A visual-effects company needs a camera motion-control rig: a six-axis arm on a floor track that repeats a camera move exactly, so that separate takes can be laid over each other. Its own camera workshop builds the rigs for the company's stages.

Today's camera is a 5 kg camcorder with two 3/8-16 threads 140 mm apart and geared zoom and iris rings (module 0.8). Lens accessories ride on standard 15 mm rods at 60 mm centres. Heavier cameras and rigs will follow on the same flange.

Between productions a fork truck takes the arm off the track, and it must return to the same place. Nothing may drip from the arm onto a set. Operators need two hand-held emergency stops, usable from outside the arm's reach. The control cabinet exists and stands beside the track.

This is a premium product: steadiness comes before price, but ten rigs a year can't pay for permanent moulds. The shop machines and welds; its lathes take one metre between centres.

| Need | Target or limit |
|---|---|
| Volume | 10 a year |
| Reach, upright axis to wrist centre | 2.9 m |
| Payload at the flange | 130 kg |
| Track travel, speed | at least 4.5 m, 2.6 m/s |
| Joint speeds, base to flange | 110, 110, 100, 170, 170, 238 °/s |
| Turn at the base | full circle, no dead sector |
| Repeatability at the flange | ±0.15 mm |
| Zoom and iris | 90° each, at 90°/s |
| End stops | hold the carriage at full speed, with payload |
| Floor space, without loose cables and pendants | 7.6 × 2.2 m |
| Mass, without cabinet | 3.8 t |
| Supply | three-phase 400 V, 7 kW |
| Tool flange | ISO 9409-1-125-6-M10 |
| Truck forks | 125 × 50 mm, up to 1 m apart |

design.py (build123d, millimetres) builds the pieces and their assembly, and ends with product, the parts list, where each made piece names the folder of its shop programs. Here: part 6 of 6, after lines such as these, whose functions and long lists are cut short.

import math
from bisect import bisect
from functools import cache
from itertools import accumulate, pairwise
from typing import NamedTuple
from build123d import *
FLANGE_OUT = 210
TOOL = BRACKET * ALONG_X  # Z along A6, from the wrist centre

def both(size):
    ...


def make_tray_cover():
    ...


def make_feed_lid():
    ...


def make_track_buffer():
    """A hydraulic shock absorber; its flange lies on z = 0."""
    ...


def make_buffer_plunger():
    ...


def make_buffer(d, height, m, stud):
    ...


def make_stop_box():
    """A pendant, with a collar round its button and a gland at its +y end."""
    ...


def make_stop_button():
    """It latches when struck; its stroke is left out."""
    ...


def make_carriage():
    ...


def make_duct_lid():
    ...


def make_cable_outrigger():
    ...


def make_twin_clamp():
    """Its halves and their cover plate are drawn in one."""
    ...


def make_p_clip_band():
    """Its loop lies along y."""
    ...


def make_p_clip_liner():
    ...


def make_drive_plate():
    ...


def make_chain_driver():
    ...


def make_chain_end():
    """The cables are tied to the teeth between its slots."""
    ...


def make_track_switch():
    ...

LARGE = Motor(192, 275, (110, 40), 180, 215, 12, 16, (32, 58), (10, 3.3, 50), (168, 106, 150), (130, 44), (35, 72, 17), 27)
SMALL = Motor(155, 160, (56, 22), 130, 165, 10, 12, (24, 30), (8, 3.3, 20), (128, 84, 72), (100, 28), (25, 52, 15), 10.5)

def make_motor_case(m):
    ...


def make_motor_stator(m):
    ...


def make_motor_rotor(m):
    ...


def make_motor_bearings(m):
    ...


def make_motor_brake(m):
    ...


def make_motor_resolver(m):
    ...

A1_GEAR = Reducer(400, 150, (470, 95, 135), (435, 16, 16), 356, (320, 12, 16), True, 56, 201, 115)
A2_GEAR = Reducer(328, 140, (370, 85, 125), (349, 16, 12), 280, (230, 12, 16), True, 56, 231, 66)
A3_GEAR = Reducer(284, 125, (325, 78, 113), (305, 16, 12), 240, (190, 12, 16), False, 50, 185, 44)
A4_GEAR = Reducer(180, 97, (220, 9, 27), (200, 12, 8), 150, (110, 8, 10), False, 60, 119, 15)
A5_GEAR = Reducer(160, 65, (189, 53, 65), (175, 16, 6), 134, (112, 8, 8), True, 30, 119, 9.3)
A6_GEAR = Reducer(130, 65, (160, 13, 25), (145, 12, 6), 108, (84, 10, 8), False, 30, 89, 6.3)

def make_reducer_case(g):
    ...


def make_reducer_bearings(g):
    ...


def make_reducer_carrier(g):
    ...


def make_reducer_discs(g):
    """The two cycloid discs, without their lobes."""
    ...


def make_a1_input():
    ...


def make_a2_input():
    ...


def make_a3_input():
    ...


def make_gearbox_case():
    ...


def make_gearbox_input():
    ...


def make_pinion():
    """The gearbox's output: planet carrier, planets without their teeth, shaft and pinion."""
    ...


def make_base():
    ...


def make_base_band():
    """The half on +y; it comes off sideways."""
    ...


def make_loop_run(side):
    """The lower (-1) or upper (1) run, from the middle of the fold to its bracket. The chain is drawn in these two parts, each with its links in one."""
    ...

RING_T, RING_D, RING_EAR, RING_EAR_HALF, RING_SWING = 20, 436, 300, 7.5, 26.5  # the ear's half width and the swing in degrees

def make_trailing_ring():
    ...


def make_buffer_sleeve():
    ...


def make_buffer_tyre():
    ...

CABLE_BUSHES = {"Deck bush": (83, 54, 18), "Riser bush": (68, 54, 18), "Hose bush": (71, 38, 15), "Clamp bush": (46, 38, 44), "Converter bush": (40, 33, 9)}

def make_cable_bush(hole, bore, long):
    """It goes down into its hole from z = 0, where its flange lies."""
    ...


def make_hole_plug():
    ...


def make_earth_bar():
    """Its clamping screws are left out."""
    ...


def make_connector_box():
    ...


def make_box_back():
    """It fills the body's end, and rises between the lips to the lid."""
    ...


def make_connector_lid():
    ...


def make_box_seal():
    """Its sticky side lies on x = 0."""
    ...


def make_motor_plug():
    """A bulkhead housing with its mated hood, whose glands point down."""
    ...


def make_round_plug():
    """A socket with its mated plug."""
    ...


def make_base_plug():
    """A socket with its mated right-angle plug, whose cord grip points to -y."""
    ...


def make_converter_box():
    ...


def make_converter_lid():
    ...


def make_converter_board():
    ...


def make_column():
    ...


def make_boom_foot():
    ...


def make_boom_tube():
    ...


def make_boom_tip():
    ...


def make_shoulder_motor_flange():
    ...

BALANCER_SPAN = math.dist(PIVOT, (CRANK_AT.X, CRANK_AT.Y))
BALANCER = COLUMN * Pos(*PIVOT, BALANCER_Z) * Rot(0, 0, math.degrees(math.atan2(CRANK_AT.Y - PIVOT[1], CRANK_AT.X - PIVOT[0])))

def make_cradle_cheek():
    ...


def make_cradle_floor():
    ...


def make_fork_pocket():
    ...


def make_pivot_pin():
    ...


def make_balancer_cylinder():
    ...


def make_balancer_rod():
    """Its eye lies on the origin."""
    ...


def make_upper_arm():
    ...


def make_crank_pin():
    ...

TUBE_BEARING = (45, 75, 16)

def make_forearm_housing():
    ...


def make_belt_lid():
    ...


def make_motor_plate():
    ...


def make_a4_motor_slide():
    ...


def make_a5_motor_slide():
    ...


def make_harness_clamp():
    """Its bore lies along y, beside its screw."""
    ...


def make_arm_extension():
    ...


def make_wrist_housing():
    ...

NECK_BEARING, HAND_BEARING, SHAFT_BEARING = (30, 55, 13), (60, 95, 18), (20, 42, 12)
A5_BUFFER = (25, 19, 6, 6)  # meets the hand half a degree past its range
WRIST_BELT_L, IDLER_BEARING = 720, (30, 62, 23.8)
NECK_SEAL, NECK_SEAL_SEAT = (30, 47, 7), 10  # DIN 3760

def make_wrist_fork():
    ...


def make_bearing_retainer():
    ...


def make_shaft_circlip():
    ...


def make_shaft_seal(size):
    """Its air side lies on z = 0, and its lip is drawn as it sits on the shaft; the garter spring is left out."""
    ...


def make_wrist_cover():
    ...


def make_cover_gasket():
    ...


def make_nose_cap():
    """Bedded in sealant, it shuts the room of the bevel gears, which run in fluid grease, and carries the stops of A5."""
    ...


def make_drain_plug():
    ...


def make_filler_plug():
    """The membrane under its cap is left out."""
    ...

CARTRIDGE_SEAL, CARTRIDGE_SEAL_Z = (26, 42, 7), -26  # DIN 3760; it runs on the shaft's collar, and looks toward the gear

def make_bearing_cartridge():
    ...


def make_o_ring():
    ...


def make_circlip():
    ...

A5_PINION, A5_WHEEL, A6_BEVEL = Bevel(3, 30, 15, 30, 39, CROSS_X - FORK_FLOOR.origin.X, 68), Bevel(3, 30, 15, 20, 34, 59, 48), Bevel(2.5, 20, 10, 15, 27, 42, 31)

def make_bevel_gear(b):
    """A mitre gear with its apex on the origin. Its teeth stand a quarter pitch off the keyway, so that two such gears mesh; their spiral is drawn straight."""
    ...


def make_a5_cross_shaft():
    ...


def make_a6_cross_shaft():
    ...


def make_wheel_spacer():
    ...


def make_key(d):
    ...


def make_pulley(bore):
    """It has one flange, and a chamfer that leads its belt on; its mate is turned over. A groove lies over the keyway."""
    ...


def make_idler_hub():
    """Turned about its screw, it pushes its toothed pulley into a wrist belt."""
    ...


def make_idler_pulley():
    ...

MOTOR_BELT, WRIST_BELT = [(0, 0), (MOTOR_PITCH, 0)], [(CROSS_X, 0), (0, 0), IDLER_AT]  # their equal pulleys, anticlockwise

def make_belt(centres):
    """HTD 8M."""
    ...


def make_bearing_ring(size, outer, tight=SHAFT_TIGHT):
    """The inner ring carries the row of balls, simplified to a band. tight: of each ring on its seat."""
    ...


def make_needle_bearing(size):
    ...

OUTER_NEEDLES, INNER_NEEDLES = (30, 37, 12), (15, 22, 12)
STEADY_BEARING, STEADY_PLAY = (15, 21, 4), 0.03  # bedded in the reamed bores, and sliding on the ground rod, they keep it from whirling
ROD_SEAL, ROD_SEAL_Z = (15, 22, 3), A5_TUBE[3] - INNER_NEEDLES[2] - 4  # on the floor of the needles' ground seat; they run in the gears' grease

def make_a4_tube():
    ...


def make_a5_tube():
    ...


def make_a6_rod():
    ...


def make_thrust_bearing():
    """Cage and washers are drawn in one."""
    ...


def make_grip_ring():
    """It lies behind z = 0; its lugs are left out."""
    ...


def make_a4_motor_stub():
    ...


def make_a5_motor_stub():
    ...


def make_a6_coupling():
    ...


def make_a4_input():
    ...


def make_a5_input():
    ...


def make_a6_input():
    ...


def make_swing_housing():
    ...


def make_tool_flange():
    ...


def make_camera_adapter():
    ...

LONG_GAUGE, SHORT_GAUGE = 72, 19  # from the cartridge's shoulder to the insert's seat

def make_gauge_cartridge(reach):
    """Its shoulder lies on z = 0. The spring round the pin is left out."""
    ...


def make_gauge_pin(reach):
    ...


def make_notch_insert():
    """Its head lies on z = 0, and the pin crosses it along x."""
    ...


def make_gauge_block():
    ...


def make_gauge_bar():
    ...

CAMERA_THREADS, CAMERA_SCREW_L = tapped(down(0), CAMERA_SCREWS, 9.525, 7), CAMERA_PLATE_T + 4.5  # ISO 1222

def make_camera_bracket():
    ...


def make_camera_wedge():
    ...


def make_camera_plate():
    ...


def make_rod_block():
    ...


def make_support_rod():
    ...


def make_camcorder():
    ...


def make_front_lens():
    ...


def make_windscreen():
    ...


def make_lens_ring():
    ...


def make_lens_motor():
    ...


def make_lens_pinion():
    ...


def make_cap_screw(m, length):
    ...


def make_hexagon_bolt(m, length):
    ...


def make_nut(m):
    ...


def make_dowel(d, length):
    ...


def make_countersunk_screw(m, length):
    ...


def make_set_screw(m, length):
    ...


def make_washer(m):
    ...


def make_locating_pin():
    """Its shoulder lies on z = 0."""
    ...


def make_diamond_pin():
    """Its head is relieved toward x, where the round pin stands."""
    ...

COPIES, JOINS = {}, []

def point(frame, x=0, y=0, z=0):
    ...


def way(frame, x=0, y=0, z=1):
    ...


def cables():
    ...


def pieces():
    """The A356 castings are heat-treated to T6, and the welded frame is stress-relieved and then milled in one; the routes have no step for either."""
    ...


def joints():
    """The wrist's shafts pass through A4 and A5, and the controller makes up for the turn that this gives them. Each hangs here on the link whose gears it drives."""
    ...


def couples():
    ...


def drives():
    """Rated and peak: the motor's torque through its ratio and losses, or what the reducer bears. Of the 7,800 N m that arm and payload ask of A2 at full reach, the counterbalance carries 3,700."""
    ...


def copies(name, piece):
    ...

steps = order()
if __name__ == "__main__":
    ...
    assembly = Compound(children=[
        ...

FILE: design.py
        *copies("Feed plug", make_motor_plug()),  # Feed plug
        *copies("Tray cover", make_tray_cover()),  # Tray cover
        *copies("Feed lid", make_feed_lid()),  # Feed lid
        *copies("Stop box", make_stop_box()),  # Stop box
        *copies("Stop button", make_stop_button()),  # Stop button
        *copies("Track buffer", make_track_buffer()),  # Track buffer
        *copies("Buffer plunger", make_buffer_plunger()),  # Buffer plunger
        *copies("Carriage", make_carriage()),  # Carriage
        *copies("Chain driver", make_chain_driver()),  # Chain driver
        *copies("Track switch", make_track_switch()),  # Track switch
        *copies("Chain end", make_chain_end()),  # Chain end
        *copies("Duct lid", make_duct_lid()),  # Duct lid
        *copies("Cable outrigger", make_cable_outrigger()),  # Cable outrigger
        *copies("Twin clamp", make_twin_clamp()),  # Twin clamp
        *copies("P-clip band", make_p_clip_band()),  # P-clip band
        *copies("P-clip liner", make_p_clip_liner()),  # P-clip liner
        *copies("Locating pin", make_locating_pin()),  # Locating pin
        *copies("Diamond pin", make_diamond_pin()),  # Diamond pin
        *copies("Drive plate", make_drive_plate()),  # Drive plate
        *copies("Gearbox case", make_gearbox_case()),  # Gearbox case
        *copies("Gearbox input", make_gearbox_input()),  # Gearbox input
        *copies("Pinion", make_pinion()),  # Pinion
        *copies("Large motor case", make_motor_case(LARGE)),  # Large motor case
        *copies("Large motor stator", make_motor_stator(LARGE)),  # Large motor stator
        *copies("Large motor bearings", make_motor_bearings(LARGE)),  # Large motor bearings
        *copies("Large motor brake", make_motor_brake(LARGE)),  # Large motor brake
        *copies("Large motor resolver", make_motor_resolver(LARGE)),  # Large motor resolver
        *copies("Large motor rotor", make_motor_rotor(LARGE)),  # Large motor rotor
        *copies("Cradle floor", make_cradle_floor()),  # Cradle floor
        *copies("Cradle cheek", make_cradle_cheek()),  # Cradle cheek
        *copies("Column", make_column()),  # Column
        *copies("Riser bush", make_cable_bush(*CABLE_BUSHES["Riser bush"])),  # Riser bush
        *copies("Hose bush", make_cable_bush(*CABLE_BUSHES["Hose bush"])),  # Hose bush
        *copies("Base", make_base()),  # Base
        *copies("A1 reducer case", make_reducer_case(A1_GEAR)),  # A1 reducer case
        *copies("A1 reducer bearings", make_reducer_bearings(A1_GEAR)),  # A1 reducer bearings
        *copies("A1 reducer carrier", make_reducer_carrier(A1_GEAR)),  # A1 reducer carrier
        *copies("A1 reducer discs", make_reducer_discs(A1_GEAR)),  # A1 reducer discs
        *copies("A1 reducer input", make_a1_input()),  # A1 reducer input
        *copies("Buffer sleeve", make_buffer_sleeve()),  # Buffer sleeve
        *copies("Buffer", make_buffer_tyre()),  # Buffer
        *copies("Deck bush", make_cable_bush(*CABLE_BUSHES["Deck bush"])),  # Deck bush
        *copies("Trailing ring", make_trailing_ring()),  # Trailing ring
        *copies("Base band", make_base_band()),  # Base band
        *copies("A1 chain lower run", make_loop_run(-1)),  # A1 chain lower run
        *copies("A1 chain upper run", make_loop_run(1)),  # A1 chain upper run
        *copies("A2 reducer case", make_reducer_case(A2_GEAR)),  # A2 reducer case
        *copies("A2 reducer bearings", make_reducer_bearings(A2_GEAR)),  # A2 reducer bearings
        *copies("A2 reducer carrier", make_reducer_carrier(A2_GEAR)),  # A2 reducer carrier
        *copies("A2 reducer discs", make_reducer_discs(A2_GEAR)),  # A2 reducer discs
        *copies("A2 reducer input", make_a2_input()),  # A2 reducer input
        *copies("Upper arm", make_upper_arm()),  # Upper arm
        *copies("Shoulder motor flange", make_shoulder_motor_flange()),  # Shoulder motor flange
        *copies("Balancer cylinder", make_balancer_cylinder()),  # Balancer cylinder
        *copies("Balancer rod", make_balancer_rod()),  # Balancer rod
        *copies("Pivot pin", make_pivot_pin()),  # Pivot pin
        *copies("Crank pin", make_crank_pin()),  # Crank pin
        *copies("Fork pocket", make_fork_pocket()),  # Fork pocket
        *copies("Boom foot", make_boom_foot()),  # Boom foot
        *copies("Boom tube", make_boom_tube()),  # Boom tube
        *copies("Boom tip", make_boom_tip()),  # Boom tip
        *copies("Gauge block", make_gauge_block()),  # Gauge block
        *copies("Gauge bar", make_gauge_bar()),  # Gauge bar
        *copies("Gauge cartridge 72", make_gauge_cartridge(LONG_GAUGE)),  # Gauge cartridge 72
        *copies("Gauge pin 72", make_gauge_pin(LONG_GAUGE)),  # Gauge pin 72
        *copies("Gauge cartridge 19", make_gauge_cartridge(SHORT_GAUGE)),  # Gauge cartridge 19
        *copies("Gauge pin 19", make_gauge_pin(SHORT_GAUGE)),  # Gauge pin 19
        *copies("Notch insert", make_notch_insert()),  # Notch insert
        *copies("Forearm housing", make_forearm_housing()),  # Forearm housing
        *copies("A3 reducer case", make_reducer_case(A3_GEAR)),  # A3 reducer case
        *copies("A3 reducer bearings", make_reducer_bearings(A3_GEAR)),  # A3 reducer bearings
        *copies("A3 reducer carrier", make_reducer_carrier(A3_GEAR)),  # A3 reducer carrier
        *copies("A3 reducer discs", make_reducer_discs(A3_GEAR)),  # A3 reducer discs
        *copies("A3 reducer input", make_a3_input()),  # A3 reducer input
        *copies("Hole plug", make_hole_plug()),  # Hole plug
        *copies("Arm extension", make_arm_extension()),  # Arm extension
        *copies("Wrist housing", make_wrist_housing()),  # Wrist housing
        *copies("A4 reducer case", make_reducer_case(A4_GEAR)),  # A4 reducer case
        *copies("A4 reducer bearings", make_reducer_bearings(A4_GEAR)),  # A4 reducer bearings
        *copies("A4 reducer carrier", make_reducer_carrier(A4_GEAR)),  # A4 reducer carrier
        *copies("A4 reducer discs", make_reducer_discs(A4_GEAR)),  # A4 reducer discs
        *copies("A4 reducer input", make_a4_input()),  # A4 reducer input
        *copies("Wrist fork", make_wrist_fork()),  # Wrist fork
        *copies("A6 rod", make_a6_rod()),  # A6 rod
        *copies("Steady bearing inner ring", make_bearing_ring(STEADY_BEARING, outer=False, tight=-STEADY_PLAY)),  # Steady bearing inner ring
        *copies("Steady bearing outer ring", make_bearing_ring(STEADY_BEARING, outer=True, tight=-STEADY_PLAY)),  # Steady bearing outer ring
        *copies("Rod seal", make_shaft_seal(ROD_SEAL)),  # Rod seal
        *copies("A5 tube", make_a5_tube()),  # A5 tube
        *copies("Needle bearing 15", make_needle_bearing(INNER_NEEDLES)),  # Needle bearing 15
        *copies("A4 tube", make_a4_tube()),  # A4 tube
        *copies("Needle bearing 30", make_needle_bearing(OUTER_NEEDLES)),  # Needle bearing 30
        *copies("Tube bearing inner ring", make_bearing_ring(TUBE_BEARING, outer=False)),  # Tube bearing inner ring
        *copies("Tube bearing outer ring", make_bearing_ring(TUBE_BEARING, outer=True)),  # Tube bearing outer ring
        *copies("Key 5x5x16", make_key(15)),  # Key 5x5x16
        *copies("Key 6x6x16", make_key(20)),  # Key 6x6x16
        *copies("Key 8x5x20", make_key(30)),  # Key 8x5x20
        *copies("Pulley 45", make_pulley(45)),  # Pulley 45
        *copies("Motor belt", make_belt(MOTOR_BELT)),  # Motor belt
        *copies("Pulley 30", make_pulley(30)),  # Pulley 30
        *copies("Neck bearing inner ring", make_bearing_ring(NECK_BEARING, outer=False)),  # Neck bearing inner ring
        *copies("Neck bearing outer ring", make_bearing_ring(NECK_BEARING, outer=True)),  # Neck bearing outer ring
        *copies("Neck seal", make_shaft_seal(NECK_SEAL)),  # Neck seal
        *copies("Shaft circlip", make_shaft_circlip()),  # Shaft circlip
        *copies("Bearing retainer", make_bearing_retainer()),  # Bearing retainer
        *copies("Thrust bearing", make_thrust_bearing()),  # Thrust bearing
        *copies("Grip ring", make_grip_ring()),  # Grip ring
        *copies("A5 bevel pinion", make_bevel_gear(A5_PINION)),  # A5 bevel pinion
        *copies("A6 bevel gear", make_bevel_gear(A6_BEVEL)),  # A6 bevel gear
        *copies("A5 cross shaft", make_a5_cross_shaft()),  # A5 cross shaft
        *copies("Bearing cartridge", make_bearing_cartridge()),  # Bearing cartridge
        *copies("Shaft bearing inner ring", make_bearing_ring(SHAFT_BEARING, outer=False)),  # Shaft bearing inner ring
        *copies("Shaft bearing outer ring", make_bearing_ring(SHAFT_BEARING, outer=True)),  # Shaft bearing outer ring
        *copies("Circlip", make_circlip()),  # Circlip
        *copies("Cartridge seal", make_shaft_seal(CARTRIDGE_SEAL)),  # Cartridge seal
        *copies("O-ring", make_o_ring()),  # O-ring
        *copies("Wheel spacer", make_wheel_spacer()),  # Wheel spacer
        *copies("A5 bevel wheel", make_bevel_gear(A5_WHEEL)),  # A5 bevel wheel
        *copies("A6 cross shaft", make_a6_cross_shaft()),  # A6 cross shaft
        *copies("Nose cap", make_nose_cap()),  # Nose cap
        *copies("Wrist buffer", make_buffer(*A5_BUFFER)),  # Wrist buffer
        *copies("Drain plug", make_drain_plug()),  # Drain plug
        *copies("Filler plug", make_filler_plug()),  # Filler plug
        *copies("A6 reducer case", make_reducer_case(A6_GEAR)),  # A6 reducer case
        *copies("A6 reducer bearings", make_reducer_bearings(A6_GEAR)),  # A6 reducer bearings
        *copies("A6 reducer carrier", make_reducer_carrier(A6_GEAR)),  # A6 reducer carrier
        *copies("A6 reducer discs", make_reducer_discs(A6_GEAR)),  # A6 reducer discs
        *copies("A6 reducer input", make_a6_input()),  # A6 reducer input
        *copies("Hand bearing inner ring", make_bearing_ring(HAND_BEARING, outer=False)),  # Hand bearing inner ring
        *copies("Hand bearing outer ring", make_bearing_ring(HAND_BEARING, outer=True)),  # Hand bearing outer ring
        *copies("Swing housing", make_swing_housing()),  # Swing housing
        *copies("Tool flange", make_tool_flange()),  # Tool flange
        *copies("A5 reducer case", make_reducer_case(A5_GEAR)),  # A5 reducer case
        *copies("A5 reducer bearings", make_reducer_bearings(A5_GEAR)),  # A5 reducer bearings
        *copies("A5 reducer carrier", make_reducer_carrier(A5_GEAR)),  # A5 reducer carrier
        *copies("A5 reducer discs", make_reducer_discs(A5_GEAR)),  # A5 reducer discs
        *copies("A5 reducer input", make_a5_input()),  # A5 reducer input
        *copies("Idler hub", make_idler_hub()),  # Idler hub
        *copies("Idler bearing inner ring", make_bearing_ring(IDLER_BEARING, outer=False)),  # Idler bearing inner ring
        *copies("Idler bearing outer ring", make_bearing_ring(IDLER_BEARING, outer=True)),  # Idler bearing outer ring
        *copies("Idler pulley", make_idler_pulley()),  # Idler pulley
        *copies("Pulley 20", make_pulley(20)),  # Pulley 20
        *copies("Wrist belt", make_belt(WRIST_BELT)),  # Wrist belt
        *copies("Cover gasket", make_cover_gasket()),  # Cover gasket
        *copies("Washer M5", make_washer(5)),  # Washer M5
        *copies("Wrist cover", make_wrist_cover()),  # Wrist cover
        *copies("Motor plate", make_motor_plate()),  # Motor plate
        *copies("Belt lid", make_belt_lid()),  # Belt lid
        *copies("A4 motor slide", make_a4_motor_slide()),  # A4 motor slide
        *copies("A5 motor slide", make_a5_motor_slide()),  # A5 motor slide
        *copies("Washer M10", make_washer(10)),  # Washer M10
        *copies("Small motor case", make_motor_case(SMALL)),  # Small motor case
        *copies("Small motor stator", make_motor_stator(SMALL)),  # Small motor stator
        *copies("Small motor bearings", make_motor_bearings(SMALL)),  # Small motor bearings
        *copies("Small motor brake", make_motor_brake(SMALL)),  # Small motor brake
        *copies("Small motor resolver", make_motor_resolver(SMALL)),  # Small motor resolver
        *copies("Small motor rotor", make_motor_rotor(SMALL)),  # Small motor rotor
        *copies("A4 motor stub", make_a4_motor_stub()),  # A4 motor stub
        *copies("A5 motor stub", make_a5_motor_stub()),  # A5 motor stub
        *copies("A6 coupling", make_a6_coupling()),  # A6 coupling
        *copies("Harness clamp", make_harness_clamp()),  # Harness clamp
        *copies("Clamp bush", make_cable_bush(*CABLE_BUSHES["Clamp bush"])),  # Clamp bush
        *copies("Connector lid", make_connector_lid()),  # Connector lid
        *copies("Earth nut", make_nut(8)),  # Earth nut
        *copies("Connector box", make_connector_box()),  # Connector box
        *copies("Box back", make_box_back()),  # Box back
        *copies("Box seal", make_box_seal()),  # Box seal
        *copies("Earth bar", make_earth_bar()),  # Earth bar
        *copies("Round plug", make_round_plug()),  # Round plug
        *copies("Base plug", make_base_plug()),  # Base plug
        *copies("Motor plug", make_motor_plug()),  # Motor plug
        *copies("Converter box", make_converter_box()),  # Converter box
        *copies("Converter bush", make_cable_bush(*CABLE_BUSHES["Converter bush"])),  # Converter bush
        *copies("Converter board", make_converter_board()),  # Converter board
        *copies("Converter lid", make_converter_lid()),  # Converter lid
        *copies("Camera wedge", make_camera_wedge()),  # Camera wedge
        *copies("Camera plate", make_camera_plate()),  # Camera plate
        *copies("Rod block", make_rod_block()),  # Rod block
        *copies("Support rod", make_support_rod()),  # Support rod
        *copies("Lens motor", make_lens_motor()),  # Lens motor
        *copies("Lens pinion", make_lens_pinion()),  # Lens pinion
        *copies("Camcorder", make_camcorder()),  # Camcorder
        *copies("Front lens", make_front_lens()),  # Front lens
        *copies("Windscreen", make_windscreen()),  # Windscreen
        *copies("Lens ring", make_lens_ring()),  # Lens ring
        *copies("Camera screw", make_cap_screw(9.525, CAMERA_SCREW_L)),  # Camera screw
        *copies("Camera adapter", make_camera_adapter()),  # Camera adapter
        *copies("Camera bracket", make_camera_bracket()),  # Camera bracket
        *copies("Cap screw M3x8 with thread lock", make_cap_screw(3, 8)),  # Cap screw M3x8 with thread lock
        *copies("Cap screw M4x8 with thread lock", make_cap_screw(4, 8)),  # Cap screw M4x8 with thread lock
        *copies("Cap screw M5x8 with thread lock", make_cap_screw(5, 8)),  # Cap screw M5x8 with thread lock
        *copies("Cap screw M5x10 with thread lock", make_cap_screw(5, 10)),  # Cap screw M5x10 with thread lock
        *copies("Cap screw M5x12 with thread lock", make_cap_screw(5, 12)),  # Cap screw M5x12 with thread lock
        *copies("Cap screw M5x16 with thread lock", make_cap_screw(5, 16)),  # Cap screw M5x16 with thread lock
        *copies("Cap screw M5x20", make_cap_screw(5, 20)),  # Cap screw M5x20
        *copies("Cap screw M5x25", make_cap_screw(5, 25)),  # Cap screw M5x25
        *copies("Cap screw M5x35", make_cap_screw(5, 35)),  # Cap screw M5x35
        *copies("Cap screw M6x12 with thread lock", make_cap_screw(6, 12)),  # Cap screw M6x12 with thread lock
        *copies("Cap screw M6x16 with thread lock", make_cap_screw(6, 16)),  # Cap screw M6x16 with thread lock
        *copies("Cap screw M6x25", make_cap_screw(6, 25)),  # Cap screw M6x25
        *copies("Cap screw M6x30", make_cap_screw(6, 30)),  # Cap screw M6x30
        *copies("Cap screw M6x35", make_cap_screw(6, 35)),  # Cap screw M6x35
        *copies("Cap screw M8x16 with thread lock", make_cap_screw(8, 16)),  # Cap screw M8x16 with thread lock
        *copies("Cap screw M8x20 with thread lock", make_cap_screw(8, 20)),  # Cap screw M8x20 with thread lock
        *copies("Cap screw M8x35", make_cap_screw(8, 35)),  # Cap screw M8x35
        *copies("Cap screw M8x40", make_cap_screw(8, 40)),  # Cap screw M8x40
        *copies("Cap screw M8x45", make_cap_screw(8, 45)),  # Cap screw M8x45
        *copies("Cap screw M8x70", make_cap_screw(8, 70)),  # Cap screw M8x70
        *copies("Cap screw M8x75", make_cap_screw(8, 75)),  # Cap screw M8x75
        *copies("Cap screw M10x25 with thread lock", make_cap_screw(10, 25)),  # Cap screw M10x25 with thread lock
        *copies("Cap screw M10x30 with thread lock", make_cap_screw(10, 30)),  # Cap screw M10x30 with thread lock
        *copies("Cap screw M10x35", make_cap_screw(10, 35)),  # Cap screw M10x35
        *copies("Cap screw M10x40", make_cap_screw(10, 40)),  # Cap screw M10x40
        *copies("Cap screw M10x45", make_cap_screw(10, 45)),  # Cap screw M10x45
        *copies("Cap screw M12x35 with thread lock", make_cap_screw(12, 35)),  # Cap screw M12x35 with thread lock
        *copies("Cap screw M12x40", make_cap_screw(12, 40)),  # Cap screw M12x40
        *copies("Cap screw M12x60", make_cap_screw(12, 60)),  # Cap screw M12x60
        *copies("Cap screw M16x25 with thread lock", make_cap_screw(16, 25)),  # Cap screw M16x25 with thread lock
        *copies("Cap screw M16x45", make_cap_screw(16, 45)),  # Cap screw M16x45
        *copies("Cap screw M16x50", make_cap_screw(16, 50)),  # Cap screw M16x50
        *copies("Cap screw M16x55", make_cap_screw(16, 55)),  # Cap screw M16x55
        *copies("Cap screw M16x60", make_cap_screw(16, 60)),  # Cap screw M16x60
        *copies("Cap screw M16x65", make_cap_screw(16, 65)),  # Cap screw M16x65
        *copies("Cap screw M16x150", make_cap_screw(16, 150)),  # Cap screw M16x150
        *copies("Cap screw M16x160", make_cap_screw(16, 160)),  # Cap screw M16x160
        *copies("Countersunk screw M4x12 with thread lock", make_countersunk_screw(4, 12)),  # Countersunk screw M4x12 with thread lock
        *copies("Dowel 8x30", make_dowel(8, 30)),  # Dowel 8x30
        *copies("Dowel 10x24", make_dowel(10, 24)),  # Dowel 10x24
        *copies("Dowel 20x40", make_dowel(20, 40)),  # Dowel 20x40
        *copies("Hexagon bolt M20x60", make_hexagon_bolt(20, 60)),  # Hexagon bolt M20x60
        *copies("Hexagon bolt M24x80", make_hexagon_bolt(24, 80)),  # Hexagon bolt M24x80
        *copies("Set screw M5x6 with thread lock", make_set_screw(5, 6)),  # Set screw M5x6 with thread lock
    ])

    # Electrics. The cabinet (three-phase 400 V, 7 kVA, main switch, 3 x 25 A fuses, a breaker for each 24 V rail) is left out; its cables end at the three plugs of the feed box:
    # a heavy-duty one for motors, brakes and earth, a round one for signals and stop loop, and a round one for the camera.
    # Rails: 600 V DC link to seven servo drivers in the cabinet (48 A peak x 4, 18 A peak x 3); 24 V 10 A for the brakes;
    # 24 V 2 A for converter board, switches and stop loop; 24 V 3 A for the lens motors; 7.2 V from the camcorder's own battery.
    # Track motor: its driver and brake output by a power cable (4 x 2.5 + 2 x 1 mm2), and its resolver by a signal cable, through the chain.
    # A1 to A6: drivers and brake outputs by one power cable each (4 x 2.5 or 4 x 1.5, + 2 x 1 mm2), through the chain to the motor plug, and on from there.
    # The large motors' phases pass feed plug and motor plug on 70 A contacts, the small ones' on 25 A contacts, all for 1000 V.
    # Resolvers and temperature sensors: one signal cable each to the converter board, which has 24 V and RS-485 from the upper base plug.
    # Lens motors and their encoders (two drivers in the cabinet), video and sound: one hybrid cable through the chain, the lower base plug and the A1 chain to the plug on the boom, then a free lead each.
    # Track switches (two limits, one reference): three inputs of the cabinet, through the chain. Stop buttons: a two-channel loop that opens the drives' contactors and lets the brakes fall;
    # it runs through both pendants, and in the cabinet through the operator's desk and the guard of the working space.
    # Earth: 10 mm2 from the feed plug to a screw of its own on tray and frame, and through the chain and the motor plug to the earth bar on the base;
    # from there one lead each to connector lid, column, upper arm and forearm. The fourth core of each power cable earths its motor.
    product = {
        "name": "Camera motion-control rig",
        "yearly": 10,
        "pieces": pieces(),
        "bodies": {body: [f"{name}-{k + 1}" for name, places in COPIES.items() for k, (on, _) in enumerate(places) if on == body] for body in ["track", *(j["moves"] for j in joints())]},
        "joins": JOINS,  # glue on a shaft or in a bore is retaining compound; each key carries its hub's torque
        "joints": joints(),
        "stops": [{"joint": "trailing ring", "at": swing, "between": ["Trailing ring-1", f"Buffer-{k + 1}"]} for k, swing in enumerate(both(RING_SWING))],
        "loops": [{"between": ["balancer rod", "upper arm"], "at": point(BALANCER, BALANCER_SPAN), "axis": way(BALANCER)}],
        "couples": couples(),
        "followers": [{"joint": "trailing ring", "between": ["Trailing ring-1", "Column-1"], "pushed": True}],
        "drives": drives(),
        "tools": [{"on": "Tool flange-1", "at": point(TOOL, z=FLANGE_OUT), "payload_kg": 130}],
        "cables": cables(),
        "order": steps,
        "show": [
            {"move": {"track": -1500, "A1": -60, "A2": -45, "A3": -25, "A5": -20, "zoom": 30}, "seconds": 2},
            {"move": {"track": -2800, "A1": 20, "A2": -70, "A3": -45, "A4": 35, "A5": -45, "A6": 70, "iris": 25}, "seconds": 2},
            {"move": {"track": 0, "A1": 0, "A2": 0, "A3": 0, "A4": 0, "A5": 0, "A6": 0, "zoom": 0, "iris": 0}, "seconds": 2.5},
        ],
        "spec": {"grams": 3400000, "volts": 400, "watts": 7000},  # the arm's 1,255 kg, and an estimate for track, carriage and camera
    }
